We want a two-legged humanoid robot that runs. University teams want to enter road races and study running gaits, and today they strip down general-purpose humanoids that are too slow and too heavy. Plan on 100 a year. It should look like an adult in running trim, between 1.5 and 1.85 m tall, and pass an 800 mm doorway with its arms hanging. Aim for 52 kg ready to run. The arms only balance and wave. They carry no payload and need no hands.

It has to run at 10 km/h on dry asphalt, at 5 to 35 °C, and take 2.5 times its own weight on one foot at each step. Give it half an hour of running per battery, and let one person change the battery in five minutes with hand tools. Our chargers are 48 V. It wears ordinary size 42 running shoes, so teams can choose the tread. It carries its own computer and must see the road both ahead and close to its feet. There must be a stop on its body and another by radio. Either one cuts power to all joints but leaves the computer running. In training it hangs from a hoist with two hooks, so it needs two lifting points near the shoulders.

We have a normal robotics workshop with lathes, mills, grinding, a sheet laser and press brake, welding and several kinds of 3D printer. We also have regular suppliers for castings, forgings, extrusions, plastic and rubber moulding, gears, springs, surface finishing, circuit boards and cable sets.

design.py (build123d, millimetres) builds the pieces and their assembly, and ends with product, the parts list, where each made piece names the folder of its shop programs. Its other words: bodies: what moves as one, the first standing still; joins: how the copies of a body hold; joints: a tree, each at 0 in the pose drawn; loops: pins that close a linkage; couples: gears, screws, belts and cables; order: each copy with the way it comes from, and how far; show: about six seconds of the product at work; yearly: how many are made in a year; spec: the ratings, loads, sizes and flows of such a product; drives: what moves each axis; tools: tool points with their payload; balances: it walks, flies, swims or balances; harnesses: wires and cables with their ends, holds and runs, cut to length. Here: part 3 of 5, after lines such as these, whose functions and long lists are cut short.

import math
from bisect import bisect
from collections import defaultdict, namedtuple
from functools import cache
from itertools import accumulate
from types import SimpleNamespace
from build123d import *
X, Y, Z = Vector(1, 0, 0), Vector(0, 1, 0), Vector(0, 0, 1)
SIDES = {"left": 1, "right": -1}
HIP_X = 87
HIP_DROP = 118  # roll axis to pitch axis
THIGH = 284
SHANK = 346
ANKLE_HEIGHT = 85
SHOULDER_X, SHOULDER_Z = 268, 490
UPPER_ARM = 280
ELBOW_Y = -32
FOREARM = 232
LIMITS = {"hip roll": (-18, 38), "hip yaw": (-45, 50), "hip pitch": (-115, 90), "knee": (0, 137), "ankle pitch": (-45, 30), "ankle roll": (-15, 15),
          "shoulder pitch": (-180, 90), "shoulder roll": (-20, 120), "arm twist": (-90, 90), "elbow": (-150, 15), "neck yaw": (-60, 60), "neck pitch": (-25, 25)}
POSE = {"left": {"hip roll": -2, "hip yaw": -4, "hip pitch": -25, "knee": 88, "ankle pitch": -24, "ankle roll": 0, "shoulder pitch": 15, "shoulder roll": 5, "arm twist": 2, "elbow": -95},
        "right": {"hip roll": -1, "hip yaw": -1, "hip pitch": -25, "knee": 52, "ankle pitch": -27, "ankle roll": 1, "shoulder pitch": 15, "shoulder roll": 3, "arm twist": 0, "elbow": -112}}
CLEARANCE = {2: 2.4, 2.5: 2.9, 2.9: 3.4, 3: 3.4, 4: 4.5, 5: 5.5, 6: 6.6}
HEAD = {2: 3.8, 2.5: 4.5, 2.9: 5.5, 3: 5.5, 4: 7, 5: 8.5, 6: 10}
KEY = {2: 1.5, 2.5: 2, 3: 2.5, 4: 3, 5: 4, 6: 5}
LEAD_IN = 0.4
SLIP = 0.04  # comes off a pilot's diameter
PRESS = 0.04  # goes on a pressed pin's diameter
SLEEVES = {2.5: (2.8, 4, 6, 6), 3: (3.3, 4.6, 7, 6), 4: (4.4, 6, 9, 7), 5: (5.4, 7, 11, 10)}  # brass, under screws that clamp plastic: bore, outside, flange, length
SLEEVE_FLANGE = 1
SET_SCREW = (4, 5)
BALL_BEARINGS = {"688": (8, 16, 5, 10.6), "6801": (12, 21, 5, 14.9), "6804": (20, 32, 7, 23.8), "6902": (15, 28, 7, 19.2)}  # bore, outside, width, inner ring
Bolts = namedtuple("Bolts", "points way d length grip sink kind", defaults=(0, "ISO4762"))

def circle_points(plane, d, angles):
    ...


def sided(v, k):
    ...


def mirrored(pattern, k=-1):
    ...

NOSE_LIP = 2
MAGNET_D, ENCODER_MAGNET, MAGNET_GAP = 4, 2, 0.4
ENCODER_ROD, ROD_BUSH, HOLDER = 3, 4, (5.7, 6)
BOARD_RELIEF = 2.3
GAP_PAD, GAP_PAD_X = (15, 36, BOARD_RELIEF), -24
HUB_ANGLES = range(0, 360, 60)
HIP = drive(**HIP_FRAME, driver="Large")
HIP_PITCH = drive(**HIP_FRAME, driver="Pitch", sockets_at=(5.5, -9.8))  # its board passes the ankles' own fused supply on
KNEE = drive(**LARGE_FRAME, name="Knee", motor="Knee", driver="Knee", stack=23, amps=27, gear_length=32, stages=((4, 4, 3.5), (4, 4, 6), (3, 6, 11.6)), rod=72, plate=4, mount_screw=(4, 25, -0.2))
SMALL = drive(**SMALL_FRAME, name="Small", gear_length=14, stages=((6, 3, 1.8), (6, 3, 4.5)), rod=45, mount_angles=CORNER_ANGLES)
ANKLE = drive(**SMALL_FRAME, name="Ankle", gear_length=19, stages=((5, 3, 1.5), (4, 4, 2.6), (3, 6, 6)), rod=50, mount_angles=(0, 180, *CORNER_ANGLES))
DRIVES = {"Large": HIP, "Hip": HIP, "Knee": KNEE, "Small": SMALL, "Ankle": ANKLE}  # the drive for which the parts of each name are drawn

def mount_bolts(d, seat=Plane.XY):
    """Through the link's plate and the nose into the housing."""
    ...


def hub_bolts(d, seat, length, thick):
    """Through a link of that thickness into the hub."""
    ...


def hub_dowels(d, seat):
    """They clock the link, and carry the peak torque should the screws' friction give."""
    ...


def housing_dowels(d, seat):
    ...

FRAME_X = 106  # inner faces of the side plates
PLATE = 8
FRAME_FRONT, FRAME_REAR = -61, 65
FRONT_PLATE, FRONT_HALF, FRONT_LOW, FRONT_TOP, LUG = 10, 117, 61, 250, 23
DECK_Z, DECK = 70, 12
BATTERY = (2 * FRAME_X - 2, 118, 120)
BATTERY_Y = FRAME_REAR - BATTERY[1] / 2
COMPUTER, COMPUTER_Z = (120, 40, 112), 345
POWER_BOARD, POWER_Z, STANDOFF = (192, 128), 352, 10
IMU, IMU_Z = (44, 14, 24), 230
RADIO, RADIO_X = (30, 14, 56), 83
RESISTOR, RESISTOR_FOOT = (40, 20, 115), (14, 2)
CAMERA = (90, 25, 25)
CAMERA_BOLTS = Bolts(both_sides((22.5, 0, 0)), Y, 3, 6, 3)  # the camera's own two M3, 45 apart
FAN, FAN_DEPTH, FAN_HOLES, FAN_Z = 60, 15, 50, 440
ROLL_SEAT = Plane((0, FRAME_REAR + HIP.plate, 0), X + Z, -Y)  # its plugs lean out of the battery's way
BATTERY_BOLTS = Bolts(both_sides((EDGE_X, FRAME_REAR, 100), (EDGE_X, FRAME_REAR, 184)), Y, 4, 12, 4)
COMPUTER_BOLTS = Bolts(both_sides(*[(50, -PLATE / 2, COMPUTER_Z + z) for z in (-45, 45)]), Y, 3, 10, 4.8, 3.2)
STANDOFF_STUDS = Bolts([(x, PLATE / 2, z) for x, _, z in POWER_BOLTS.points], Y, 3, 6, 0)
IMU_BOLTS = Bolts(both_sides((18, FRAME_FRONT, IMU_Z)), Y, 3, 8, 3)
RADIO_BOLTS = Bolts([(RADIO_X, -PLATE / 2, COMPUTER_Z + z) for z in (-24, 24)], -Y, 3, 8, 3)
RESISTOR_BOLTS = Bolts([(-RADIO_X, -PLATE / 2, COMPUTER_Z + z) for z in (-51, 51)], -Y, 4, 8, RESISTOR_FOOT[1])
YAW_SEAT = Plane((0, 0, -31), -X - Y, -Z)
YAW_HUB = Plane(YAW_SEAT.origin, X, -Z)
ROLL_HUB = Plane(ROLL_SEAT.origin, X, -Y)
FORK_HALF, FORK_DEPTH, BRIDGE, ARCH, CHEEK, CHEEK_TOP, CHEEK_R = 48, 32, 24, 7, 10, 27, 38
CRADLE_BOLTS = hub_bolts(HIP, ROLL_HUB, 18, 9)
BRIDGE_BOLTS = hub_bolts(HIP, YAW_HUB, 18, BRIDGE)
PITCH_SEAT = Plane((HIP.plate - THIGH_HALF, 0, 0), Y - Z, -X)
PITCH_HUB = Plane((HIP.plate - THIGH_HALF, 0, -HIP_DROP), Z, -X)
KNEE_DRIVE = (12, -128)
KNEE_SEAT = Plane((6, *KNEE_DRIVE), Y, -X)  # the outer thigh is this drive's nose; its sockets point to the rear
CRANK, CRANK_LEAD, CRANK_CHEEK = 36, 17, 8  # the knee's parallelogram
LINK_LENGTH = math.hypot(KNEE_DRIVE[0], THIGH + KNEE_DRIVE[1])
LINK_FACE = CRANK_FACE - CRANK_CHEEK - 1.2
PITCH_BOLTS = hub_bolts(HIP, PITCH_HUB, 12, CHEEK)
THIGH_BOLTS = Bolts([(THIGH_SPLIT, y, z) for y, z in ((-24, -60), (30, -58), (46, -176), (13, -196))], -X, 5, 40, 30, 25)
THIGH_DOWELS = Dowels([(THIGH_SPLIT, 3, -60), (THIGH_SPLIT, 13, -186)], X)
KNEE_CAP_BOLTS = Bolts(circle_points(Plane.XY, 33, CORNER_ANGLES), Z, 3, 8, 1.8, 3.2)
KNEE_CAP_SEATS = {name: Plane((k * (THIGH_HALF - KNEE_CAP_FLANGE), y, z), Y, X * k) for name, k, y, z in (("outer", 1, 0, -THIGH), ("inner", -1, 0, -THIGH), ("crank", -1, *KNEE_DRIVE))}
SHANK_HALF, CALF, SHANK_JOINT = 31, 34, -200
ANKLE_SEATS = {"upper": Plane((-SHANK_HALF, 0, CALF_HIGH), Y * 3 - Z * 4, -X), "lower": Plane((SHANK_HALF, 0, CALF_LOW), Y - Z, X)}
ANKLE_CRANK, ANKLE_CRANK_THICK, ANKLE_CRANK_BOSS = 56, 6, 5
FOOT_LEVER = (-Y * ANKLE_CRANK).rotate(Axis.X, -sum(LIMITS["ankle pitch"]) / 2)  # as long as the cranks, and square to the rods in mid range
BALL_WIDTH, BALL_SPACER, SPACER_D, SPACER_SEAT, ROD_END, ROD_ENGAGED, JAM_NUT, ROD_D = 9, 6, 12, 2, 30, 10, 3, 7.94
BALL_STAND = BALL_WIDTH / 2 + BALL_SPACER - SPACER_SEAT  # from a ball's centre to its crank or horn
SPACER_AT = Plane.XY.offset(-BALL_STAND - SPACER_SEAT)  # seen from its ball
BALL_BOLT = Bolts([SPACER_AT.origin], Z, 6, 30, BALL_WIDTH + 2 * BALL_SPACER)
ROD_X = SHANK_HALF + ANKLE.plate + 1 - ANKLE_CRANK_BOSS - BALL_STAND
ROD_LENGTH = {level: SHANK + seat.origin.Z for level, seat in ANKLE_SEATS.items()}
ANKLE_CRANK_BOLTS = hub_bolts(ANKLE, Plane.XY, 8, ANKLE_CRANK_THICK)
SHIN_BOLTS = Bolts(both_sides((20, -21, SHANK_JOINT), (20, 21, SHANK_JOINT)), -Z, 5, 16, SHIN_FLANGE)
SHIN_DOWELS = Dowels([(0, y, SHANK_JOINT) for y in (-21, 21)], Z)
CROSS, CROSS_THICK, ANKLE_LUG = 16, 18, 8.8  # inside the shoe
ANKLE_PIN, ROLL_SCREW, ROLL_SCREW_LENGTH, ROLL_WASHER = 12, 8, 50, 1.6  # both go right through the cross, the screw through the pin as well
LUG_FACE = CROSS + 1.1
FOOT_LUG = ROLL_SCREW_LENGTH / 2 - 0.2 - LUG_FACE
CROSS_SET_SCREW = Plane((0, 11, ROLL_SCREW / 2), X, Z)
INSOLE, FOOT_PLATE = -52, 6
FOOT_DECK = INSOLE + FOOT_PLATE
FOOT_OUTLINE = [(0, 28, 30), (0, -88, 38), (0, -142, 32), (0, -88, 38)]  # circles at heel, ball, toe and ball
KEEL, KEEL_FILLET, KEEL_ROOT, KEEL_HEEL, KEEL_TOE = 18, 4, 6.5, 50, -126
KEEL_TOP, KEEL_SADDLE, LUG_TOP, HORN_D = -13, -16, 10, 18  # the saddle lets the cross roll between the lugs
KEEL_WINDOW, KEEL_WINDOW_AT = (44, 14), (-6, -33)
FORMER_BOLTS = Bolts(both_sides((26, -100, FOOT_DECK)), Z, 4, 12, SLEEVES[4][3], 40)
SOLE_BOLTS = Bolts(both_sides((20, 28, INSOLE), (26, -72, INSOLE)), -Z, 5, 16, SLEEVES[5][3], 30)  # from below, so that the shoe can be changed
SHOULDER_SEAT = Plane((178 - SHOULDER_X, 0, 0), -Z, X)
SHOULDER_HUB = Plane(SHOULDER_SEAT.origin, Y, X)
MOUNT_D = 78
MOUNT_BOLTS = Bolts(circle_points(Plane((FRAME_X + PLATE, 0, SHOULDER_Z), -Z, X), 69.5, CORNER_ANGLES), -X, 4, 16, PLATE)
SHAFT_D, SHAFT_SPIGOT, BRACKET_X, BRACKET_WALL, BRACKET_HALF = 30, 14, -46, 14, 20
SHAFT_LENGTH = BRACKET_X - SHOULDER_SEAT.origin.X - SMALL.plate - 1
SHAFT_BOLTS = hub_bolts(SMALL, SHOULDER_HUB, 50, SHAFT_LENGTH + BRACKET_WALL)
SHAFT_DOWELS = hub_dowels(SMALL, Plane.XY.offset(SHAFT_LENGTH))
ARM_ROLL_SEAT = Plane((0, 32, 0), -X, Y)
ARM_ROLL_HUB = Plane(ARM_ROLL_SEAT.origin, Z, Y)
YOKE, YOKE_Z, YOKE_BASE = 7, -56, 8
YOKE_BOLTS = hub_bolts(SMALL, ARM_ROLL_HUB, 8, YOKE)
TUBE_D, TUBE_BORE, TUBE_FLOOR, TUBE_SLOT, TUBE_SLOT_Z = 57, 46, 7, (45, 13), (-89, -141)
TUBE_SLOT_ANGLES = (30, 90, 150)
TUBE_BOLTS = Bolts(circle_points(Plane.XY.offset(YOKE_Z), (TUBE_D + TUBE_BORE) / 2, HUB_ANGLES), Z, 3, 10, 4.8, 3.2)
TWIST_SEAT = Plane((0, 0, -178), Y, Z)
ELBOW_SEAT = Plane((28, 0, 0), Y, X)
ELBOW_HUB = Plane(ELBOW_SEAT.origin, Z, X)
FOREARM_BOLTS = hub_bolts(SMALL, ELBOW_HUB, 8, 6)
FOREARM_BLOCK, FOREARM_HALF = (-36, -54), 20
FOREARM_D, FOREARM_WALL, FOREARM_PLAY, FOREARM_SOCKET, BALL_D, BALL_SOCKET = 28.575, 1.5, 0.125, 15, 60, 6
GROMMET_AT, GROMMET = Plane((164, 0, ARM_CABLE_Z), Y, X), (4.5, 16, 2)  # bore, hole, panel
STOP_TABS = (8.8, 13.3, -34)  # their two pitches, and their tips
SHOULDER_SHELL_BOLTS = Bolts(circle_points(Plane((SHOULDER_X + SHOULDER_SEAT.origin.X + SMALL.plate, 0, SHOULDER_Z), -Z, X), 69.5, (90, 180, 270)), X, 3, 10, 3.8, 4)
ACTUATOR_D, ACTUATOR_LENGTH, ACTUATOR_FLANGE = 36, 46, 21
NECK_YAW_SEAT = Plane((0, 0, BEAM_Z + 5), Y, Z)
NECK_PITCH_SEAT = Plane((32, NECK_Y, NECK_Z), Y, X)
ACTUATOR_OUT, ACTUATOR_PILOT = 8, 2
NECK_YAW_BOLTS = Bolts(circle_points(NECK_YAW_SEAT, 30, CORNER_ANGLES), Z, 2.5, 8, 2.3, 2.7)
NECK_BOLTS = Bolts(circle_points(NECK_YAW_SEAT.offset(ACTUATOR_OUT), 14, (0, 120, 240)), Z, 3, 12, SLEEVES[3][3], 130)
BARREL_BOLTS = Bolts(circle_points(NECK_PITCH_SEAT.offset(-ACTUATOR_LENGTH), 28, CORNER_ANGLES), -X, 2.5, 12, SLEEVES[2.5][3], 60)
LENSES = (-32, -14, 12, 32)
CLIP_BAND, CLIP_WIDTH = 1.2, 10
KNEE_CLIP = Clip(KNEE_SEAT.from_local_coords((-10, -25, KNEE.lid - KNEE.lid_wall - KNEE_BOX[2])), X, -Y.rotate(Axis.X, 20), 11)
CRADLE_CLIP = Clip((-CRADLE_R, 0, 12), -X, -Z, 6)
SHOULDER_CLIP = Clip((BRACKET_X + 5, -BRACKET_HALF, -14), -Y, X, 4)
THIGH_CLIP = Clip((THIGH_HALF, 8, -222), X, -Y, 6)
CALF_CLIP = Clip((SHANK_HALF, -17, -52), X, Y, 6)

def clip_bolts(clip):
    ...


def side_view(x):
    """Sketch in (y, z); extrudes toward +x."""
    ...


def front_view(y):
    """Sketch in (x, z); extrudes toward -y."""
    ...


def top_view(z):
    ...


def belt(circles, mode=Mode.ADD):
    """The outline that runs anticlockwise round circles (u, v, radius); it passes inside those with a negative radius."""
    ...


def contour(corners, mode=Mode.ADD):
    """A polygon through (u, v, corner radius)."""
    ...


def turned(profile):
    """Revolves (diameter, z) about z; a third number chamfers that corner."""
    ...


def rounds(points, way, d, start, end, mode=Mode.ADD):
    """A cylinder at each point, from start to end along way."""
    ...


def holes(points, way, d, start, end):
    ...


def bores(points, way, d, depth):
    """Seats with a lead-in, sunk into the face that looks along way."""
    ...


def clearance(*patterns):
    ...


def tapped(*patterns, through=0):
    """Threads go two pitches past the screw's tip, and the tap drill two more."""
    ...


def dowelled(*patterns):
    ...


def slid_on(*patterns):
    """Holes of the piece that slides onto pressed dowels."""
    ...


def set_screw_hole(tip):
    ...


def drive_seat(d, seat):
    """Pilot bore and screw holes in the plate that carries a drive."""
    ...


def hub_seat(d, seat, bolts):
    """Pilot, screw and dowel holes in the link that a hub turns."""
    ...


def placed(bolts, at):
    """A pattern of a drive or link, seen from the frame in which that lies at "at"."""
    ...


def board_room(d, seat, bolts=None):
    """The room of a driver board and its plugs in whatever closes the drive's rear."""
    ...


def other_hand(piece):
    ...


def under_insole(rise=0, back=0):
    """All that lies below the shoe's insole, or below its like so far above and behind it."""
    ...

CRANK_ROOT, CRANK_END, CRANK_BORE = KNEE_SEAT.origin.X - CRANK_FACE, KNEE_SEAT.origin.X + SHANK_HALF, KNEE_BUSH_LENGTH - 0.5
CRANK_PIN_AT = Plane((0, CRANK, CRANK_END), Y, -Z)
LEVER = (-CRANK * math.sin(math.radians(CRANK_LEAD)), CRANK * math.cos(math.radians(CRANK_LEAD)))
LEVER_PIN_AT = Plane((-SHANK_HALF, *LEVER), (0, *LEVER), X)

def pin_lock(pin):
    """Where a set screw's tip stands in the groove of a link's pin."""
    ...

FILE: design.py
def make_ball_spacer():
    """Its broad foot is pressed into crank or horn, or takes the screw's head; its neck lets the rod end tilt through the ankle's roll."""
    foot, neck = SPACER_D + PRESS / 2, 8.6
    with BuildPart() as spacer:
        turned([(6.1, 0), (foot, 0), (foot, SPACER_SEAT), (neck, BALL_SPACER - 1), (neck, BALL_SPACER), (6.1, BALL_SPACER)])
    return spacer.part


def make_ankle_cross():
    with BuildPart() as cross:
        with BuildSketch(top_view(-CROSS_THICK / 2)) as plan:
            Rectangle(2 * CROSS, 2 * CROSS)
            chamfer(plan.vertices(), 7)
        extrude(amount=CROSS_THICK)
        holes([(0, 0, 0)], X, ANKLE_PIN, -CROSS, CROSS)
        holes([(0, 0, 0)], Y, ROLL_SCREW, -CROSS, CROSS)
        set_screw_hole(CROSS_SET_SCREW)
    return cross.part


def make_ankle_pin():
    d, end = ANKLE_PIN - SLIP / 2, LUG_FACE + ANKLE_LUG
    with BuildPart() as pin:
        turned([(0, -end), (d, -end, LEAD_IN), (d, end, LEAD_IN), (0, end)])
        holes([(0, 0, 0)], X, ROLL_SCREW, -d, d)
    return pin.part

def make_foot_plate():
    """It follows the insole up to the tip of the toe."""
    horn, lug, horn_top, side = ROD_X - BALL_STAND, LUG_FACE + FOOT_LUG, FOOT_LEVER.Z + HORN_D / 2 + 1, KEEL / 2
    horn_back, heel, toe = FOOT_LEVER.Y + HORN_D / 2 + 1, KEEL_HEEL + KEEL_FILLET, KEEL_TOE - KEEL_FILLET
    with BuildPart() as keel:
        with BuildSketch(side_view(0)):
            contour([(heel, INSOLE + 1, 0), (heel, FOOT_DECK, 0), (KEEL_HEEL, FOOT_DECK, KEEL_ROOT), (lug, -LUG_TOP, KEEL_ROOT), (lug, LUG_TOP, 0), (LUG_FACE, LUG_TOP, 0),
                     (LUG_FACE, KEEL_SADDLE, KEEL_ROOT), (-LUG_FACE, KEEL_SADDLE, KEEL_ROOT), (-LUG_FACE, LUG_TOP, 0), (-lug, LUG_TOP, 0), (-lug, KEEL_TOP, KEEL_ROOT),
                     (horn_back, KEEL_TOP, KEEL_ROOT), (horn_back, horn_top, KEEL_ROOT), (FOOT_LEVER.Y - 4, horn_top, HORN_D / 2),
                     (KEEL_TOE, FOOT_DECK, KEEL_ROOT), (toe, FOOT_DECK, 0), (toe, INSOLE + 1, 0)])
        extrude(amount=side + KEEL_FILLET, both=True)
        with BuildSketch(front_view(heel)):  # its flanks run into the plate with a fillet
            with Locations([(k * (side + 20), FOOT_DECK + 40) for k in SIDES.values()]):
                RectangleRounded(40, 80, KEEL_FILLET)
        extrude(amount=heel - toe, mode=Mode.SUBTRACT)
    with BuildPart() as foot:
        with BuildSketch(top_view(INSOLE)):
            belt(FOOT_OUTLINE)
        extrude(amount=-INSOLE)
        add(under_insole(FOOT_PLATE), mode=Mode.INTERSECT)
        add(under_insole(), mode=Mode.SUBTRACT)
        add(keel.part)
        rounds([FOOT_LEVER], X, HORN_D, -horn, horn)
        with BuildSketch(side_view(0)):
            with Locations(KEEL_WINDOW_AT):
                SlotOverall(*KEEL_WINDOW)
        extrude(amount=side, both=True, mode=Mode.SUBTRACT)
        holes([(0, 0, 0)], Y, ROLL_SCREW + 2, -lug, lug)
        for way in (X, -X):
            bores([FOOT_LEVER + way * horn], way, SPACER_D, SPACER_SEAT)
            tapped(placed(BALL_BOLT, Plane(FOOT_LEVER + way * ROD_X, Y, way).location))
        tapped(FORMER_BOLTS, SOLE_BOLTS, through=FOOT_PLATE)
    return foot.part


# ---- Arm
MOUNT_AT = Plane(Pos(SHOULDER_X, 0, SHOULDER_Z) * SHOULDER_SEAT.location)


def make_shoulder_mount():
    """A cup on the side plate, in its drive's frame"""
    foot, bore = FRAME_X + PLATE - MOUNT_AT.origin.X, SMALL.outside + 1
    with BuildPart() as mount:
        turned([(0, SMALL.plate), (MOUNT_D, SMALL.plate, LEAD_IN), (MOUNT_D, foot, LEAD_IN), (bore, foot, LEAD_IN), (bore, 0), (0, 0)])
        drive_seat(SMALL, Plane.XY)
        with Locations((bore / 2, 0, foot)):  # the plugs leave downward
            Box(24, SMALL.window + 2, 22, mode=Mode.SUBTRACT)
        tapped(*[placed(bolts, MOUNT_AT.location.inverse()) for bolts in (MOUNT_BOLTS, SHOULDER_SHELL_BOLTS)])
    return mount.part


def make_shoulder_shaft():
    spigot, tip = SHAFT_SPIGOT - SLIP, SHAFT_LENGTH + 3
    with BuildPart() as shaft:
        turned([(SMALL.spigot, 0, LEAD_IN), (SHAFT_D, 0, LEAD_IN), (SHAFT_D, SHAFT_LENGTH, LEAD_IN), (spigot, SHAFT_LENGTH), (spigot, tip, LEAD_IN), (SMALL.spigot, tip)])
        holes(circle_points(Plane.XY, SMALL.hub_circle, HUB_ANGLES), Z, CLEARANCE[SMALL.hub_screw], 0, SHAFT_LENGTH)
        slid_on(hub_dowels(SMALL, top_view(-SMALL.plate - 1)))
        dowelled(hub_dowels(SMALL, top_view(SHAFT_LENGTH - SMALL.plate - 1)))
    return shaft.part


def make_shoulder_bracket():
    back = ARM_ROLL_SEAT.origin.Y + SMALL.plate
    with BuildPart() as bracket:
        with BuildSketch(front_view(back)):
            belt([(0, 0, 32), (-31, BRACKET_HALF + 7, -7), (BRACKET_X, BRACKET_HALF, 0), (BRACKET_X, -BRACKET_HALF, 0), (-31, -BRACKET_HALF - 7, -7)])
        extrude(amount=SMALL.plate)
        with Locations((BRACKET_X, ARM_ROLL_SEAT.origin.Y, 0)):
            Box(BRACKET_WALL, ARM_ROLL_SEAT.origin.Y + BRACKET_HALF, 2 * BRACKET_HALF - 1, align=(Align.MIN, Align.MAX, Align.CENTER))
        drive_seat(SMALL, ARM_ROLL_SEAT)
        bores([(BRACKET_X, 0, 0)], -X, SHAFT_SPIGOT, BRACKET_WALL)
        clearance(SHAFT_BOLTS)
        slid_on(placed(SHAFT_DOWELS, SHOULDER_HUB.location))
        tapped(clip_bolts(SHOULDER_CLIP), placed(mirrored(clip_bolts(SHOULDER_CLIP)), Rot(0, 180, 0)))  # one for each arm
    return bracket.part


def make_shoulder_yoke():
    face = ARM_ROLL_SEAT.origin.Y + SMALL.plate + 1
    with BuildPart() as yoke:
        with BuildSketch(top_view(YOKE_Z)):
            belt([(0, 0, 31), (26, face, 0), (26, face + YOKE, 0), (-26, face + YOKE, 0), (-26, face, 0)])
            Circle(17, mode=Mode.SUBTRACT)
        extrude(amount=YOKE_BASE)
        with BuildSketch(front_view(face + YOKE)):
            belt([(0, 0, 20), (-26, YOKE_Z + YOKE_BASE, 0), (26, YOKE_Z + YOKE_BASE, 0)])
        extrude(amount=YOKE)
        hub_seat(SMALL, ARM_ROLL_HUB, YOKE_BOLTS)
        clearance(TUBE_BOLTS)
    return yoke.part


TWIST_COVER_BOLTS = placed(SMALL.cover_screws._replace(length=25, grip=18.3, sink=0), TWIST_SEAT.location)
TWIST_BOLTS = hub_bolts(SMALL, TWIST_SEAT, 12, TUBE_FLOOR)


def make_upper_arm():
    end = TWIST_SEAT.origin.Z + SMALL.plate + 1
    with BuildPart() as arm:
        turned([(0, end), (TUBE_D, end, LEAD_IN), (TUBE_D, YOKE_Z, LEAD_IN), (TUBE_BORE, YOKE_Z, LEAD_IN), (TUBE_BORE, end + TUBE_FLOOR), (0, end + TUBE_FLOOR)])
        for angle in TUBE_SLOT_ANGLES:
            with BuildSketch(Plane((0, 0, 0), Z, X.rotate(Axis.Z, angle))):
                with Locations(*[(z, 0) for z in TUBE_SLOT_Z]):
                    RectangleRounded(*TUBE_SLOT, 5)
            extrude(amount=TUBE_D, both=True, mode=Mode.SUBTRACT)
        hub_seat(SMALL, TWIST_SEAT, TWIST_BOLTS)
        tapped(TUBE_BOLTS)
    return arm.part


ELBOW_AT = Pos(0, ELBOW_Y, -UPPER_ARM)
ELBOW_PLATE = (50, 11, 1.52)
ELBOW_PLATE_AT = Plane((0, ELBOW_PLATE[2] - SMALL.outside / 2, TWIST_SEAT.origin.Z + SMALL.board - 6), X, -Y)
ELBOW_PLATE_BOLTS = Bolts([(x, 0, 0) for x in (-12, 0, 12)], Z, 2, 6, ELBOW_PLATE[2])


@cache
def make_left_elbow_bracket():
    """Closes the twist drive's rear and carries the elbow drive."""
    top, half = TWIST_SEAT.origin.Z + SMALL.board, SMALL.outside / 2
    low, face = TWIST_SEAT.origin.Z + SMALL.rear - TWIST_COVER_BOLTS.grip, ELBOW_SEAT.origin.X
    with BuildPart() as bracket:
        with BuildSketch(top_view(low)):
            contour([(-33, ELBOW_PLATE_AT.origin.Y, 8), (face + SMALL.plate, ELBOW_PLATE_AT.origin.Y, 0), (face + SMALL.plate, half, 0), (-33, half, 8)])
        extrude(amount=top - low)
        with BuildSketch(side_view(face)):
            belt([(half, low, 0), (half, top, 0), (-half, top, 0), (-half - 10, low + 9, -10), (ELBOW_Y, -UPPER_ARM, 31.5)])
        extrude(amount=SMALL.plate)
        board_room(SMALL, TWIST_SEAT, TWIST_COVER_BOLTS)
        drive_seat(SMALL, Plane(ELBOW_AT * ELBOW_SEAT.location))
        tapped(placed(ELBOW_PLATE_BOLTS, ELBOW_PLATE_AT.location), through=10)
    return bracket.part


def make_elbow_plate():
    with BuildPart() as plate:
        with BuildSketch():
            RectangleRounded(*ELBOW_PLATE[:2], 2)
        extrude(amount=ELBOW_PLATE[2])
        clearance(ELBOW_PLATE_BOLTS)
    return plate.part


def make_right_elbow_bracket():
    return other_hand(make_left_elbow_bracket())


def make_forearm_yoke():
    face, (near, far) = ELBOW_SEAT.origin.X + SMALL.plate + 1, FOREARM_BLOCK
    with BuildPart() as yoke:
        with BuildSketch(side_view(face)):
            belt([(0, 0, FOREARM_HALF), (-FOREARM_HALF, far, 0), (FOREARM_HALF, far, 0)])
        extrude(amount=FOREARM_BOLTS.grip + FOREARM_BOLTS.sink)
        with BuildSketch(top_view(far)):
            contour([(-36, -FOREARM_HALF, 5), (face, -FOREARM_HALF, 0), (face, FOREARM_HALF, 0), (-36, FOREARM_HALF, 5)])
        extrude(amount=near - far)
        bores([(0, 0, far)], -Z, FOREARM_D + FOREARM_PLAY, FOREARM_SOCKET)
        holes([(0, 0, far)], Z, 22, 0, near - far)
        hub_seat(SMALL, ELBOW_HUB, FOREARM_BOLTS)
    return yoke.part


def make_forearm_tube():
    with BuildPart() as tube:
        with BuildSketch(top_view(-FOREARM - BALL_SOCKET)):
            Circle(FOREARM_D / 2)
            Circle(FOREARM_D / 2 - FOREARM_WALL, mode=Mode.SUBTRACT)
        extrude(amount=FOREARM + BALL_SOCKET + FOREARM_BLOCK[1] + FOREARM_SOCKET)
    return tube.part


def make_hand_ball():
    with BuildPart() as ball:
        Sphere(BALL_D / 2)
        holes([(0, 0, 0)], Z, FOREARM_D + FOREARM_PLAY, -BALL_SOCKET, BALL_D)
    return ball.part


# ---- Bought parts
def cap_screw(d, length):
    with BuildPart() as screw:
        turned([(0, -length), (d, -length, 0.12 * d), (d, 0), (HEAD[d], 0), (HEAD[d], d, 0.1 * d), (0, d)])
        with BuildSketch(top_view(d)):
            RegularPolygon(KEY[d] / 2, 6, major_radius=False)
        extrude(amount=-0.55 * d, mode=Mode.SUBTRACT)
    return screw.part


def tapping_screw(d, length):
    with BuildPart() as screw:
        turned([(0, -length), (0.6, -length), (d, 2.3 - length), (d, 0), (HEAD[d], 0), (HEAD[d], 2.4, 1), (0, 2.4)])
        with Locations((0, 0, 2.4)):
            Box(3, 0.7, 2.6, mode=Mode.SUBTRACT)
            Box(0.7, 3, 2.6, mode=Mode.SUBTRACT)
    return screw.part


def make_shoulder_screw():
    d, length = ROLL_SCREW - 0.02, ROLL_SCREW_LENGTH
    with BuildPart() as screw:
        turned([(0, -11), (6, -11, 0.6), (6, -2.6), (4.6, -2.6), (4.6, 0), (d, 0), (d, length), (13, length), (13, length + 5.5, 0.5), (0, length + 5.5)])
        with BuildSketch(top_view(length + 5.5)):
            RegularPolygon(2, 6, major_radius=False)
        extrude(amount=-3.3, mode=Mode.SUBTRACT)
    return screw.part


def make_set_screw():
    d, length = SET_SCREW
    with BuildPart() as screw:
        turned([(0, -length), (d, -length, 0.75), (d, 0, 0.3), (0, 0)])
        with BuildSketch():
            RegularPolygon(1, 6, major_radius=False)
        extrude(amount=-2.5, mode=Mode.SUBTRACT)
    return screw.part


def dowel_pin(d, length):
    with BuildPart() as pin:
        turned([(0, 0), (d, 0, 0.1 * d), (d, length, 0.1 * d), (0, length)])
    return pin.part


def plain_ring(bore, outside, width):
    with BuildPart() as ring:
        turned([(bore, 0), (outside, 0), (outside, width), (bore, width)])
    return ring.part


def bearing_inner_ring(size):
    bore, _, width, ring = BALL_BEARINGS[size]
    return plain_ring(bore, ring, width)


def bearing_outer_ring(size):
    _, outside, width, inner = BALL_BEARINGS[size]
    with BuildPart() as ring:
        turned([(inner + 0.4, 0), (outside, 0, 0.3), (outside, width, 0.3), (inner + 0.4, width)])
    return ring.part


def flanged_bush(bore, length, flange, wall=1):
    with BuildPart() as bush:
        turned([(bore + 0.03, wall), (flange, wall), (flange, 0), (bore + 2 * wall, 0), (bore + 2 * wall, wall - length, 0.3), (bore + 0.03, wall - length)])
    return bush.part


def sleeve(d):
    bore, outside, flange, length = SLEEVES[d]
    with BuildPart() as limiter:
        turned([(bore, 0), (outside, 0), (outside, length - SLEEVE_FLANGE), (flange, length - SLEEVE_FLANGE), (flange, length), (bore, length)])
    return limiter.part


def make_grommet():
    bore, hole, panel = GROMMET
    with BuildPart() as grommet:
        turned([(bore, -2, 0.8), (hole + 4, -2, 0.8), (hole + 4, 0), (hole, 0), (hole, panel), (hole + 4, panel), (hole + 4, panel + 2, 0.8), (bore, panel + 2, 0.8)])
    return grommet.part


def make_gap_pad():
    """Takes the transistors' heat to the end shield; drawn as squeezed from 3 thick."""
    with BuildPart() as pad:
        Box(*GAP_PAD)
    return pad.part


def nut_m6(height):
    with BuildPart() as nut:
        with BuildSketch():
            RegularPolygon(5, 6, major_radius=False)
            Circle(3, mode=Mode.SUBTRACT)
        extrude(amount=height)
    return nut.part


def make_lock_nut():
    with BuildPart() as nut:
        add(nut_m6(5.2))
        turned([(6, 5.2), (9.4, 5.2), (9.4, 7, 0.7), (6, 7)])
    return nut.part


ROD_END_D = 6  # bore in the ball (H7)
ROD_END_TH = 6  # thread
ROD_END_B = 9  # ball width
ROD_END_C = 6.75  # eye width
ROD_END_HEAD = 18  # eye diameter
ROD_END_BALL = 12.7  # ball diameter
ROD_END_H = 30  # ball's centre to the end of the shank
ROD_END_TL = 12  # thread length
ROD_END_NECK = 10  # shank diameter
ROD_END_AF = 11  # hexagon across flats
ROD_END_HEX = 5  # hexagon length


def make_rod_end_body():
    with BuildPart() as body:
        with Locations(Location((0, 0, 0), (90, 0, 0))):
            Cylinder(ROD_END_HEAD / 2, ROD_END_C)
        fillet(body.edges().filter_by(GeomType.CIRCLE), ROD_END_C * 0.15)
        with Locations((0, 0, -ROD_END_H)):
            Cylinder(ROD_END_NECK / 2, ROD_END_H - ROD_END_BALL / 4 - ROD_END_HEAD / 4, align=(Align.CENTER, Align.CENTER, Align.MIN))
        with BuildSketch(Plane.XY.offset(-ROD_END_H)):
            RegularPolygon(ROD_END_AF / 2, 6, major_radius=False)
        extrude(amount=ROD_END_HEX)
        with Locations((0, 0, -ROD_END_H)):
            Cylinder(ROD_END_TH / 2, ROD_END_TL, align=(Align.CENTER, Align.CENTER, Align.MIN), mode=Mode.SUBTRACT)  # tapped
        with Locations(Location((0, ROD_END_C / 2, 0), (90, 0, 0)), Location((0, -ROD_END_C / 2, 0), (90, 0, 0))):
            Cylinder(ROD_END_BALL * 0.35 + ROD_END_HEAD * 0.15, ROD_END_C * 0.1, mode=Mode.SUBTRACT)  # the race lies a little below the eye's faces
        Sphere(ROD_END_BALL / 2 + 0.03, mode=Mode.SUBTRACT)
    return body.part


def make_rod_end_ball():
    with BuildPart() as ball:
        Sphere(ROD_END_BALL / 2)
        Box(ROD_END_BALL, ROD_END_B, ROD_END_BALL, mode=Mode.INTERSECT)
        with Locations(Location((0, 0, 0), (90, 0, 0))):
            Cylinder(ROD_END_D / 2, ROD_END_B, mode=Mode.SUBTRACT)
    return ball.part


def make_standoff():
    with BuildPart() as standoff:
        with BuildSketch():
            RegularPolygon(2.75, 6, major_radius=False)
        extrude(amount=STANDOFF)
        rounds([(0, 0, 0)], Z, 3, -STANDOFF_STUDS.length, 0)
        holes([(0, 0, STANDOFF)], Z, 3, -7, 0)
    return standoff.part


def make_lifting_eye():
    with BuildPart() as eye:
        turned([(0, -13), (8, -13, 0.8), (8, 0), (20, 0), (20, 3), (14, 6), (0, 6)])
        with Locations((0, 0, 18.5)):
            Torus(14, 4, rotation=(90, 0, 0))
    return eye.part


def cable_clip(d):
    """Nylon P-clip: its screw is the z axis, the cable runs along y."""
    reach, middle = d / 2 + 8, d / 2 + CLIP_BAND
    with BuildPart() as clip:
        with BuildSketch(front_view(CLIP_WIDTH / 2)):
            with Locations((-reach, middle)):
                Circle(middle)
            with Locations((-reach, 0)):
                Rectangle(reach + 5, 2 * CLIP_BAND, align=Align.MIN)
            with Locations((-reach, middle)):
                Circle(d / 2, mode=Mode.SUBTRACT)
        extrude(amount=CLIP_WIDTH)
        holes([(0, 0, 0)], Z, 4.4, 0, 3)
    return clip.part


def unit_case(centre, size, radius):
    with Locations(centre):
        case = Box(*size)
    fillet(case.edges().filter_by(Axis.Y), radius)


BATTERY_TOP = DECK_Z + DECK + BATTERY[2]
COMPUTER_TOP = COMPUTER_Z + COMPUTER[2] / 2

# Sockets of bought units: the plug, the middle of the mouth, the way out and the way along the pins
Socket = namedtuple("Socket", "plug at out row")
MOUTHS = {"XT90": (21.5, 11, 9), "USB-A": (12.6, 5.2, 8), "USB-C": (8.6, 2.8, 6), "Micro-Fit 2x1": (7, 4, 6), "JST PH 2": (6, 4.6, 4), "JST PH 3": (8, 4.6, 4), "JST PH 4": (10, 4.6, 4), "JST GH 4": (7, 4.4, 3),
          "JST GH 6": (9.5, 4.4, 3)}
BATTERY_SOCKET = Socket("XT90", (8, 45, BATTERY_TOP), Z, -X)
COMPUTER_SOCKETS = {name: Socket(plug, (x, -22, COMPUTER_TOP), Z, Y)
                    for name, plug, x in (("data", "JST PH 3", -36), ("power", "Micro-Fit 2x1", -22), ("head", "USB-A", -6), ("speaker", "JST PH 2", 10), ("chest", "USB-A", -49))}
COMPUTER_SOCKETS["inertial unit"] = Socket("JST GH 4", (0, -16, COMPUTER_TOP - COMPUTER[2]), -Z, X)
IMU_SOCKET = Socket("JST GH 4", (0, FRAME_FRONT + IMU[1], IMU_Z), Y, X)
RADIO_SOCKET = Socket("JST GH 6", (RADIO_X - 8, -(PLATE + RADIO[1]) / 2, COMPUTER_Z + RADIO[2] / 2), Z, Y)
CAMERA_SOCKET = Socket("USB-C", (36, 0, 0), Y, Z)
ACTUATOR_SOCKETS = [Socket("JST PH 4", (ACTUATOR_D / 2, 0, z), X, Y) for z in (-39, -30)]


def sockets(*some):
    for socket in some:
        with Locations(Plane(socket.at, socket.row, socket.out)):
            Box(*MOUTHS[socket.plug], align=(Align.CENTER, Align.CENTER, Align.MAX), mode=Mode.SUBTRACT)


def make_battery():
    with BuildPart() as pack:
        unit_case((0, BATTERY_Y, BATTERY_TOP - BATTERY[2] / 2), BATTERY, 6)
        sockets(BATTERY_SOCKET)
        rounds([Vector(BATTERY_SOCKET.at) + X * 5.5 * k for k in (1, -1)], Z, 4.5, -9, -0.5)  # XT90 pins
        with BuildSketch(front_view(FRAME_REAR)):  # mounting flange
            with Locations((0, BATTERY_TOP - BATTERY[2] / 2)):
                RectangleRounded(2 * FRONT_HALF, 104, 6)
        extrude(amount=-BATTERY_BOLTS.grip)
        with Locations((0, FRAME_REAR, BATTERY_TOP - 30)):  # grip
            Box(90, 30, 22, mode=Mode.SUBTRACT)
        clearance(BATTERY_BOLTS)
    return pack.part


def make_computer():
    with BuildPart() as computer:
        unit_case((0, -(PLATE + COMPUTER[1]) / 2, COMPUTER_Z), COMPUTER, 6)
        with Locations((0, -PLATE / 2 - COMPUTER[1], COMPUTER_Z)):
            with GridLocations(8, 0, 13, 1):
                Box(5, 16, COMPUTER[2], mode=Mode.SUBTRACT)
        tapped(COMPUTER_BOLTS)
        sockets(*COMPUTER_SOCKETS.values())
    return computer.part


def make_inertial_unit():
    with BuildPart() as unit:
        unit_case((0, FRAME_FRONT + IMU[1] / 2, IMU_Z), IMU, 3)
        clearance(IMU_BOLTS._replace(sink=IMU[1]))
        sockets(IMU_SOCKET)
    return unit.part


def make_stop_receiver():
    with BuildPart() as unit:
        unit_case((RADIO_X, -(PLATE + RADIO[1]) / 2, COMPUTER_Z), RADIO, 3)
        clearance(RADIO_BOLTS._replace(sink=RADIO[1]))
        sockets(RADIO_SOCKET)
    return unit.part


def make_brake_resistor():
    (wide, thick, long), (foot, sheet) = RESISTOR, RESISTOR_FOOT
    with BuildPart() as unit:
        with Locations((-RADIO_X, -PLATE / 2, COMPUTER_Z)):
            Box(wide, sheet, long, align=(Align.CENTER, Align.MAX, Align.CENTER))
            Box(wide, thick, long - 2 * foot, align=(Align.CENTER, Align.MAX, Align.CENTER))
        clearance(RESISTOR_BOLTS)
    return unit.part


def make_depth_camera():
    """The origin lies in its back."""
    with BuildPart() as camera:
        unit_case((0, -CAMERA[1] / 2, 0), CAMERA, 12)
        holes([(x, -CAMERA[1], -3) for x in LENSES], Y, 8, 0, 1)
        tapped(CAMERA_BOLTS)
        sockets(CAMERA_SOCKET)
    return camera.part


ACTUATOR_BOLTS = [placed(NECK_YAW_BOLTS, NECK_YAW_SEAT.location.inverse()), placed(BARREL_BOLTS, NECK_PITCH_SEAT.location.inverse())]
ACTUATOR_OUTPUT_BOLTS = placed(NECK_BOLTS, NECK_YAW_SEAT.location.inverse())


def make_neck_actuator_case():
    with BuildPart() as case:
        turned([(0, -8), (ACTUATOR_FLANGE + 0.1, -8), (ACTUATOR_FLANGE + 0.1, 0), (ACTUATOR_D, 0, 0.5), (ACTUATOR_D, -ACTUATOR_LENGTH, 0.5), (0, -ACTUATOR_LENGTH)])
        tapped(*ACTUATOR_BOLTS)
        sockets(*ACTUATOR_SOCKETS)
    return case.part


def make_neck_actuator_output():
    with BuildPart() as output:
        turned([(0, -7.9), (ACTUATOR_FLANGE - SLIP, -7.9), (ACTUATOR_FLANGE - SLIP, ACTUATOR_OUT, 0.3), (0, ACTUATOR_OUT)])
        tapped(ACTUATOR_OUTPUT_BOLTS)
    return output.part


def make_fan_frame():
    with BuildPart() as frame:
        with BuildSketch():
            RectangleRounded(FAN, FAN, 4)
            Circle((FAN - 3) / 2, mode=Mode.SUBTRACT)
            with GridLocations(FAN_HOLES, FAN_HOLES, 2, 2):
                Circle(2.15, mode=Mode.SUBTRACT)
        extrude(amount=FAN_DEPTH)
        with BuildSketch():
            Circle(14.5)
            with PolarLocations(21, 3):
                Rectangle(16, 3)
        extrude(amount=2.4)
        rounds([(0, 0, 0)], Z, 8, 0, 11)
    return frame.part


def make_fan_rotor():
    with BuildPart() as rotor:
        turned([(8.1, 3), (29, 3), (29, 14, 1), (0, 14), (0, 11.1), (8.1, 11.1)])
        with Locations((0, 0, 8.5)):
            with PolarLocations(20, 7):
                Box(14, 13, 1, rotation=(40, 0, 0))
    return rotor.part


def make_loudspeaker():
    with BuildPart() as speaker:
        turned([(0, -2), (35, -0.7), (35, 0), (40, 0), (40, -1.5), (32, -3.5), (17, -3.5), (17, -6), (0, -6)])
    return speaker.part


def make_stop_button_body():
    with BuildPart() as body:
        turned([(0, 0), (13.4, 0), (13.4, 5), (20, 5, 1), (20, 0), (16, 0), (16, -9.5), (0, -9.5)])
    return body.part


def make_stop_button_head():
    with BuildPart() as head:
        turned([(0, 4), (13.2, 4), (13.2, 13), (30, 13, 1), (30, 27), (0, 27)])
        fillet(head.edges().sort_by(Axis.Z)[-1], 7)
    return head.part


def make_stop_button_nut():
    with BuildPart() as nut:
        turned([(16, -2), (20, -2), (20, -6), (16, -6)])
        holes(circle_points(Plane.XY, 20, range(0, 360, 30)), Z, 2, -6, -2)
    return nut.part


def make_stop_button_contacts():
    with BuildPart() as contacts:
        with Locations((0, 0, -18.75)):
            Box(20, 20, 18.5)
        with Locations((0, 0, STOP_TABS[2] + 3)):
            with GridLocations(*STOP_TABS[:2], 2, 2):
                Box(2.8, 0.5, 6)
    return contacts.part


# ---- Layout: where each copy lies, what it moves with, how it is joined and when it is fitted
PLACES, BODIES = defaultdict(list), defaultdict(list, torso=[])
JOINS, JOINTS, COUPLES, LOOPS, ORDER = [], [], [], [], []
STANDARD, UNITS, CLIPS = {}, {}, {}

# name, parent link, link, the axis's place in the parent, its direction on the left side
CHAIN = [("hip roll", "torso", "cradle", (HIP_X, 0, 0), -Y), ("hip yaw", "cradle", "fork", (0, 0, 0), Z), ("hip pitch", "fork", "thigh", (0, 0, -HIP_DROP), X),
         ("knee", "thigh", "shank", (0, 0, -THIGH), X), ("ankle pitch", "shank", "cross", (0, 0, -SHANK), X), ("ankle roll", "cross", "foot", (0, 0, 0), -Y),
         ("shoulder pitch", "torso", "shoulder", (SHOULDER_X, 0, SHOULDER_Z), X), ("shoulder roll", "shoulder", "upper arm", (0, 0, 0), -Y),
         ("arm twist", "upper arm", "elbow block", (0, 0, 0), Z), ("elbow", "elbow block", "forearm", (0, ELBOW_Y, -UPPER_ARM), X)]


class Link:
    """A body in the pose. It takes points and planes as drawn for the left side, and mirrors them on the right (k = -1)."""

    def __init__(self, name, frame, k=1):
        self.name, self.frame, self.k = name, frame, k

    def point(self, *p):
        return Plane(self.frame).from_local_coords(sided(Vector(*p), self.k))

    def way(self, *v):
        return (self.point(*v) - self.point(0, 0, 0)).normalized()

    def at(self, plane):
        return Plane(self.point(plane.origin), self.way(plane.x_dir), self.way(plane.z_dir)).location

    def put(self, piece, at=None):
        PLACES[piece].append(self.frame if at is None else self.at(at) if isinstance(at, Plane) else at)
        BODIES[self.name].append(f"{piece}-{len(PLACES[piece])}")
        return BODIES[self.name][-1]

    def fit(self, steps, piece, at=None, way=Z, travel=300):
        copy = self.put(piece, at)
        step(steps, [copy], self.way(way), travel)
        return copy

    def screw(self, steps, *patterns, path=None):
        for b in patterns:
            size = f"{'M' * (b.kind == 'ISO4762')}{b.d}x{b.length}"
            STANDARD[f"Screw {size}"] = {"bought": f"{b.kind} {size}", "finish": "blackened steel"}
            copies = [self.put(f"Screw {size}", Plane(Vector(p) + b.way * b.grip, z_dir=b.way)) for p in b.points]
            if path:
                steps += [{"put": [copy], "path": path} for copy in copies]
            else:
                step(steps, copies, self.way(b.way), b.length + b.sink + 5)
        return copies

    def dowel(self, steps, pins, into):
        copies = [self.put(f"Dowel {pins.d}x{pins.length}", Plane(Vector(p) - pins.way * pins.length / 2, z_dir=pins.way)) for p in pins.points]
        join("press", into, *copies)
        step(steps, copies, self.way(pins.way), 25)

    def sleeve(self, steps, bolts, into):
        copies = [self.put(f"Sleeve M{bolts.d}", Plane(p, z_dir=bolts.way)) for p in bolts.points]
        join("press", into, *copies)
        step(steps, copies, self.way(bolts.way), bolts.grip + bolts.sink + 5)

    def lock(self, steps, tip):
        self.fit(steps, "Set screw M4x5", tip.offset(SET_SCREW[1]), tip.z_dir, 10)

    def clip(self, steps, name, clip):
        copy = self.fit(steps, f"Cable clip {clip.d}", Plane(clip.at, clip.toward, clip.normal), clip.normal, 20)
        self.screw(steps, clip_bolts(clip))
        middle = Vector(clip.at) - clip.toward * (clip.d / 2 + 8) + clip.normal * (clip.d / 2 + CLIP_BAND)
        CLIPS[name] = {"by": copy, "at": self.point(middle), "along": self.way(clip.normal.cross(clip.toward))}


def step(steps, copies, way, travel=300):
    steps.append({"put": copies, "from": way, "travel": travel} if any("put" in s for s in steps) else {"put": copies})


def group(steps, name, inner, way, travel=300):
    steps.append({"group": name, "steps": inner})
    step(steps, ["@" + name], way, travel)


# Pressed dowels and bushes are sold oversize, but drawn at their nominal size
def join(kind, base, *copies):
    JOINS.extend([copy, base, kind] for copy in copies)


def hinge(name, on, moves, at, axis, limits=None, now=0):
    JOINTS.append({"name": name, "type": "hinge", "on": on.name, "moves": moves.name, "at": at, "axis": axis} | ({"range": [end - now for end in limits]} if limits else {}))


def limb_frames(side, torso):
    k, frames = SIDES[side], {"torso": torso}
    for name, parent, child, at, axis in CHAIN:
        frames[child] = frames[parent] * Location(sided(at, k), axis if axis == X else axis * k, POSE[side][name])
    return frames


HIP_HEIGHT = ANKLE_HEIGHT - limb_frames("right", Location())["foot"].position.Z
TORSO = Link("torso", Pos(0, 0, HIP_HEIGHT))
NECK, HEAD_LINK = Link("neck", TORSO.frame), Link("head", TORSO.frame)
LINKS = {side: {name: Link(name if name == "torso" else f"{side} {name}", frame, k) for name, frame in limb_frames(side, TORSO.frame).items()} for side, k in SIDES.items()}


def lay_axes():
    for side, links in LINKS.items():
        for name, parent, child, _, axis in CHAIN:
            link = links[child]
            hinge(f"{side} {name}", links[parent], link, link.point(0, 0, 0), link.way(axis) * link.k, LIMITS[name], POSE[side][name])
    hinge("neck yaw", TORSO, NECK, TORSO.point(NECK_YAW_SEAT.origin), Z, LIMITS["neck yaw"])
    hinge("neck pitch", NECK, HEAD_LINK, TORSO.point(NECK_PITCH_SEAT.origin), X, LIMITS["neck pitch"])


def fit_bearing(steps, size, at, outer_link, inner_link, way):
    rings = SimpleNamespace(outer=outer_link.put(f"Bearing {size} outer ring", at), inner=inner_link.put(f"Bearing {size} inner ring", at))
    step(steps, [rings.outer, rings.inner], way, 80)
    return rings


def fit_roller_bearing(steps, d, case, out):
    case.fit(steps, f"{d.size} shim ring", top_view(-NOSE_LIP), -Z, 50)
    step(steps, [link.put(f"{d.size} roller bearing {race} ring", top_view(d.roller_end)) for link, race in ((case, "outer"), (out, "inner"))], case.way(-Z), 50)


def fit_hub(steps, name, d, out, piece):
    sealed = []
    hub = out.fit(sealed, piece)
    out.fit(sealed, f"{d.size} hub seal", way=-Z, travel=30)
    group(steps, f"{name} hub set", sealed, out.way(Z), 40)
    return hub


def build_drive(name, d, fixed, seat, moving, hub_at, cover=None, sense=1):
    """One drive, built on the bench. The housing goes with the link "fixed", the hub with "moving"; sense is -1 where the housing is on the outer link."""
    case, out, rotor = Link(fixed.name, fixed.at(seat)), Link(moving.name, hub_at), Link(f"{name} rotor", fixed.at(seat))
    steps, spinning, gearing, nose_steps, sensing, front, back = [], [], [], [], [], case.way(Z), case.way(-Z)
    motor_at, rear_at = (top_view(d.rear - DRIVES[kind].rear) for kind in (d.motor, d.size))  # parts of a shorter drive lie further back
    housing = case.fit(steps, f"{d.name} housing")
    front_bearing = fit_bearing(steps, d.bearing, top_view(d.front_bearing), case, rotor, back)
    stack = case.put(f"{d.motor} stator", motor_at)
    windings = case.put(f"{d.motor} windings", motor_at)
    step(steps, [stack, windings], back, 80)
    shaft = rotor.fit(spinning, f"{d.motor} rotor shaft", motor_at)
    magnets = rotor.fit(spinning, f"{d.motor} rotor", motor_at, travel=60)
    bush = rotor.fit(spinning, "Rod bush", top_view(d.tail + HOLDER[1] + 0.5), -Z, 20)
    rear_bearing = fit_bearing(spinning, d.bearing, top_view(d.rear_bearing), case, rotor, back)  # pressed on while the shaft can stand on an anvil
    group(steps, f"{name} rotor set", spinning, back, 80)
    ring, carrier, sun = case.put(f"{d.name} ring gear"), out.put(f"{d.name} planet carrier"), rotor.put(f"{d.name} sun gear")
    step(gearing, [ring, carrier, sun], front)
    rod = out.fit(gearing, f"Encoder rod {d.rod}", top_view(d.tail + ENCODER_MAGNET + 0.5), Z, 90)  # from the front, so that its wetted end passes nothing that turns
    group(steps, f"{name} gear set", gearing, front, 90)
    if d is KNEE:
        case.dowel(steps, housing_dowels(d, Plane.XY), housing)
    else:
        case.fit(nose_steps, f"{d.size} nose")
        fit_roller_bearing(nose_steps, d, case, out)
        hub = fit_hub(nose_steps, name, d, out, f"{d.size} hub")
        group(steps, f"{name} nose set", nose_steps, front, 40)
        out.screw(steps, d.carrier_screws)
        case.screw(steps, d.nose_screws)
        out.dowel(steps, hub_dowels(d, Plane.XY), hub)
    shield = case.fit(steps, f"{d.size} end shield", rear_at, -Z, 40)
    join("glue", shield, rear_bearing.outer)
    join("glue", shaft, magnets, rotor.fit(steps, "Rotor encoder magnet", top_view(d.tail), -Z, 20))
    holder = out.fit(sensing, "Magnet holder", top_view(d.tail))
    join("glue", holder, rod, out.fit(sensing, "Output encoder magnet", top_view(d.tail), -Z, 20))
    group(steps, f"{name} magnet set", sensing, back, 20)
    if d.size == "Large":
        join("glue", shield, case.fit(steps, "Gap pad", Plane((GAP_PAD_X, 0, d.board + BOARD_RELIEF / 2)), -Z, 20))  # by its adhesive face
    board = case.fit(steps, f"{d.driver} driver board", Plane((0, 0, d.board), X, -Z), -Z, 20)
    case.screw(steps, d.board_screws)
    if cover:
        case.fit(steps, cover, motor_at, -Z, 40)
        case.screw(steps, d.cover_screws)
    join("glue", carrier, rod)
    join("glue", housing, stack, ring)
    join("press", housing, front_bearing.outer)
    join("press", shaft, sun, bush, front_bearing.inner, rear_bearing.inner)
    axis = next(j["axis"] for j in JOINTS if j["name"] == name)
    hinge(rotor.name, case, rotor, case.point(0, 0, d.stack_start), axis)
    COUPLES.append({"follows": rotor.name, "drive": name, "ratio": sense * d.ratio, "between": [sun, carrier], "unit": True})
    UNITS[name] = SimpleNamespace(case=case, board=board, motor=[stack, magnets], sizes=d)
    return steps

def mount_drive(steps, name, d, fixed, seat, moving, hub, cover):
    hub_at = moving.at(hub) if isinstance(hub, Plane) else moving.frame * hub
    group(steps, f"{name} drive", build_drive(name, d, fixed, seat, moving, hub_at, cover), fixed.way(-seat.z_dir), 130)
    fixed.screw(steps, mount_bolts(d, seat))


def build_hip(steps, side):
    torso, cradle, fork = (LINKS[side][name] for name in ("torso", "cradle", "fork"))
    mount_drive(steps, f"{side} hip roll", HIP, torso, Plane(Pos(HIP_X, 0, 0) * ROLL_SEAT.location), cradle, ROLL_HUB.location, "Hip cover")
    pinned = []
    body = cradle.fit(pinned, "Hip cradle")
    pin = cradle.fit(pinned, "Roll pin", front_view(FRAME_FRONT + 1), -Y, 30)
    join("press", body, pin)
    cradle.clip(pinned, f"{side} cradle", CRADLE_CLIP)
    group(steps, f"{side} cradle set", pinned, -Y)
    cradle.screw(steps, CRADLE_BOLTS, path=[cradle.way(-Y) * 30, cradle.way(Z) * 150])
    mount_drive(steps, f"{side} hip yaw", HIP, cradle, YAW_SEAT, fork, YAW_HUB.location, "Hip cover")
    bridge = fork.fit(steps, "Fork bridge", way=-Z)
    fork.screw(steps, BRIDGE_BOLTS)
    return pin, bridge


def crank_pin_place(centre, axis, foot_ball, length):
    """Where an ankle crank's ball stands for a rod of that length: the forward one of two solutions."""
    run = foot_ball - centre
    flat = run - axis * run.dot(axis)
    along = (ANKLE_CRANK ** 2 + run.length ** 2 - length ** 2) / (2 * flat.length)
    return centre + flat.normalized() * along + flat.normalized().cross(axis) * math.sqrt(ANKLE_CRANK ** 2 - along ** 2)


def build_rod(steps, side, level, crank, top, low):
    """An ankle rod with its two ball ends, from the crank's ball at top to the foot's at low."""
    foot, along = LINKS[side]["foot"], (low - top).normalized()
    ahead, outward = LINKS[side]["shank"].way(0, -1, 1), foot.way(ANKLE_SEATS[level].z_dir)
    rod, parts, balls = Link(f"{side} {level} rod", Plane(top, z_dir=along).location), [], []
    rod.fit(parts, f"{level.title()} ankle rod")
    for centre, way, link, bolt in ((top, -along, crank, crank.way(-Z)), (low, along, foot, outward)):
        step(parts, [rod.put("Jam nut M6", Plane(centre - way * (ROD_END + JAM_NUT), bolt.cross(way), way).location)], way, 40)
        eye = Plane(centre, bolt.cross(way), way)
        step(parts, [rod.put("Rod end body", eye.location), link.put("Rod end ball", Plane(centre, eye.x_dir, eye.x_dir.cross(bolt)).location)], way, 40)
        balls.append(Link(link.name, Plane(centre, eye.x_dir * eye.x_dir.dot(ahead), bolt).location))
    group(steps, f"{side} {level} rod set", parts, ahead)
    for end, ball in zip(("crank", "foot"), balls):
        bolt = []
        ball.screw(bolt, BALL_BOLT)
        ball.fit(bolt, "Ball spacer", Plane(-SPACER_AT.origin, X, -Z), -Z, 35)
        group(steps, f"{side} {level} {end} bolt", bolt, ball.way(Z), 35)
    JOINTS.append({"name": rod.name, "type": "ball", "on": crank.name, "moves": rod.name, "at": top, "axis": along})
    LOOPS.append({"between": [rod.name, foot.name], "type": "ball", "at": low, "axis": outward})


def build_shank(side):
    shank, cross, foot = (LINKS[side][name] for name in ("shank", "cross", "foot"))
    steps, rods, sole, low_leg = [], [], [], []
    head = shank.fit(steps, f"{side.title()} shank head")
    join("press", head, *[shank.fit(steps, "Knee bush", Plane((k * SHANK_HALF, 0, 0), Y, X * k), X * k, 40) for k in (1, -1)])
    for level, seat in ANKLE_SEATS.items():
        name, axis, aside = f"{side} {level} ankle crank", shank.way(X) * shank.k, seat.z_dir * ROD_X
        centre, low = shank.point(aside + Z * seat.origin.Z), foot.point(aside + FOOT_LEVER)
        top = crank_pin_place(centre, axis, low, ROD_LENGTH[level])
        crank = Link(name, Plane(shank.point(seat.origin), top - centre, shank.way(seat.z_dir)).location)
        hinge(name, shank, crank, shank.point(seat.origin), axis)
        mount_drive(steps, name, ANKLE, shank, seat, crank, Location(), "Small cover")
        spaced = []
        join("press", crank.fit(spaced, "Ankle crank"), crank.fit(spaced, "Ball spacer", Plane(Vector(ANKLE_CRANK, 0, ROD_X - SHANK_HALF) - SPACER_AT.origin, X, -Z), -Z, 20))
        group(steps, f"{name} set", spaced, crank.way(Z), 60)
        crank.screw(steps, ANKLE_CRANK_BOLTS)
        rods.append((level, crank, top, low))
    shin, plate = shank.fit(low_leg, "Shin"), foot.fit(sole, "Foot plate")
    for link, lugs, parts, axis, piece in ((shank, shin, low_leg, X, "Shin bush"), (foot, plate, sole, Y, "Ankle bush")):
        for way in (axis, -axis):
            bush = link.put(piece, Plane(way * LUG_FACE - Z * SHANK * (link is shank), z_dir=-way))
            parts.append({"put": [bush], "path": [link.way(-way) * 12, link.way(Y if link is shank else Z) * 60]})
            join("press", lugs, bush)
    join("press", plate, *[foot.fit(sole, "Ball spacer", Plane(FOOT_LEVER + way * (ROD_X + SPACER_AT.origin.Z), Y, way), way, 20) for way in (X, -X)])
    foot.sleeve(sole, FORMER_BOLTS, foot.fit(sole, "Foot former"))
    foot.screw(sole, FORMER_BOLTS)
    shank.dowel(steps, SHIN_DOWELS._replace(way=-Z), head)
    group(steps, f"{side} shin set", low_leg, shank.way(-Z))
    shank.screw(steps, SHIN_BOLTS)
    cross.fit(steps, "Ankle cross", way=-Z, travel=60)
    cross.fit(steps, "Ankle pin", side_view(0), X, 80)
    group(steps, f"{side} foot set", sole, cross.way(-Z))
    shoulder = front_view(-ROLL_SCREW_LENGTH / 2)
    cross.fit(steps, "Shoulder screw", Plane(shoulder.origin, X, Y), Y, 100)
    cross.fit(steps, "Washer M6", shoulder, -Y, 12)
    cross.fit(steps, "Lock nut M6", shoulder.offset(ROLL_WASHER), -Y, 11)
    cross.lock(steps, CROSS_SET_SCREW)
    for rod in reversed(rods):  # the upper rod crosses the line of the lower crank's screw
        build_rod(steps, side, *rod)
    shank.clip(steps, f"{side} calf", CALF_CLIP)
    return steps, head


def build_leg(side):
    fork, thigh, shank = (LINKS[side][name] for name in ("fork", "thigh", "shank"))
    steps, bushed, inward, axis = [], [], thigh.way(-X), thigh.way(X) * thigh.k
    outer = thigh.fit(steps, f"{side.title()} outer thigh")
    bearing = fit_bearing(steps, "6804", thigh.at(side_view(FORK_HALF)), fork, thigh, -inward)  # pressed on while an anvil still reaches behind the trunnion
    join("press", outer, bearing.inner)
    group(steps, f"{side} hip pitch drive", build_drive(f"{side} hip pitch", HIP_PITCH, thigh, PITCH_SEAT, fork, fork.at(PITCH_HUB), sense=-1), inward)
    thigh.screw(steps, placed(HIP.cover_screws, PITCH_SEAT.location))
    lever = shank.way(0, *LEVER)
    crank = Link(f"{side} knee crank", Plane(thigh.point(KNEE_SEAT.origin), lever.cross(inward), inward).location)
    hinge(crank.name, thigh, crank, crank.point(0, 0, 0), axis)
    fit_roller_bearing(steps, KNEE, Link(thigh.name, thigh.at(KNEE_SEAT)), crank)
    mount_drive(steps, crank.name, KNEE, thigh, KNEE_SEAT, crank, Location(), "Knee cover")
    arm = fit_hub(steps, crank.name, KNEE, crank, "Knee crank")
    crank.screw(steps, KNEE.carrier_screws)
    join("press", arm, crank.fit(steps, "Knee bush", top_view(CRANK_END), travel=40))
    lower, head = build_shank(side)
    top, low = thigh.point(LINK_FACE, *KNEE_DRIVE) + lever * CRANK, shank.point(LINK_FACE, *LEVER)
    link = Link(f"{side} knee link", Plane(top, low - top, -inward).location)
    hinge(link.name, crank, link, top, axis)
    LOOPS.append({"between": [link.name, shank.name], "at": low, "axis": axis})
    join("press", link.fit(bushed, "Knee link"), *[link.fit(bushed, "Link bush", Plane((x, 0, 0)), Z, 30) for x in (0, LINK_LENGTH)])
    group(lower, f"{side} link set", bushed, link.way(-X))
    join("glue", head, shank.fit(lower, "Crank pin", LEVER_PIN_AT, -X))
    shank.lock(lower, pin_lock(LEVER_PIN_AT))
    group(steps, f"{side} shank set", lower, link.way(X))
    join("glue", arm, crank.fit(steps, "Crank pin", CRANK_PIN_AT))
    crank.lock(steps, pin_lock(CRANK_PIN_AT))
    thigh.dowel(steps, THIGH_DOWELS._replace(way=-X), outer)
    thigh.fit(steps, f"{side.title()} inner thigh", way=-X)
    thigh.screw(steps, THIGH_BOLTS, mount_bolts(HIP, PITCH_SEAT))
    for seat in KNEE_CAP_SEATS.values():
        thigh.fit(steps, "Knee cap", seat, seat.z_dir, 120)
        thigh.screw(steps, placed(KNEE_CAP_BOLTS, seat.location))
    fork.fit(steps, "Inner cheek", Plane.XY, -X)
    fork.screw(steps, PITCH_BOLTS)
    thigh.clip(steps, f"{side} thigh", THIGH_CLIP)
    thigh.clip(steps, f"{side} knee", KNEE_CLIP)
    return steps, bearing
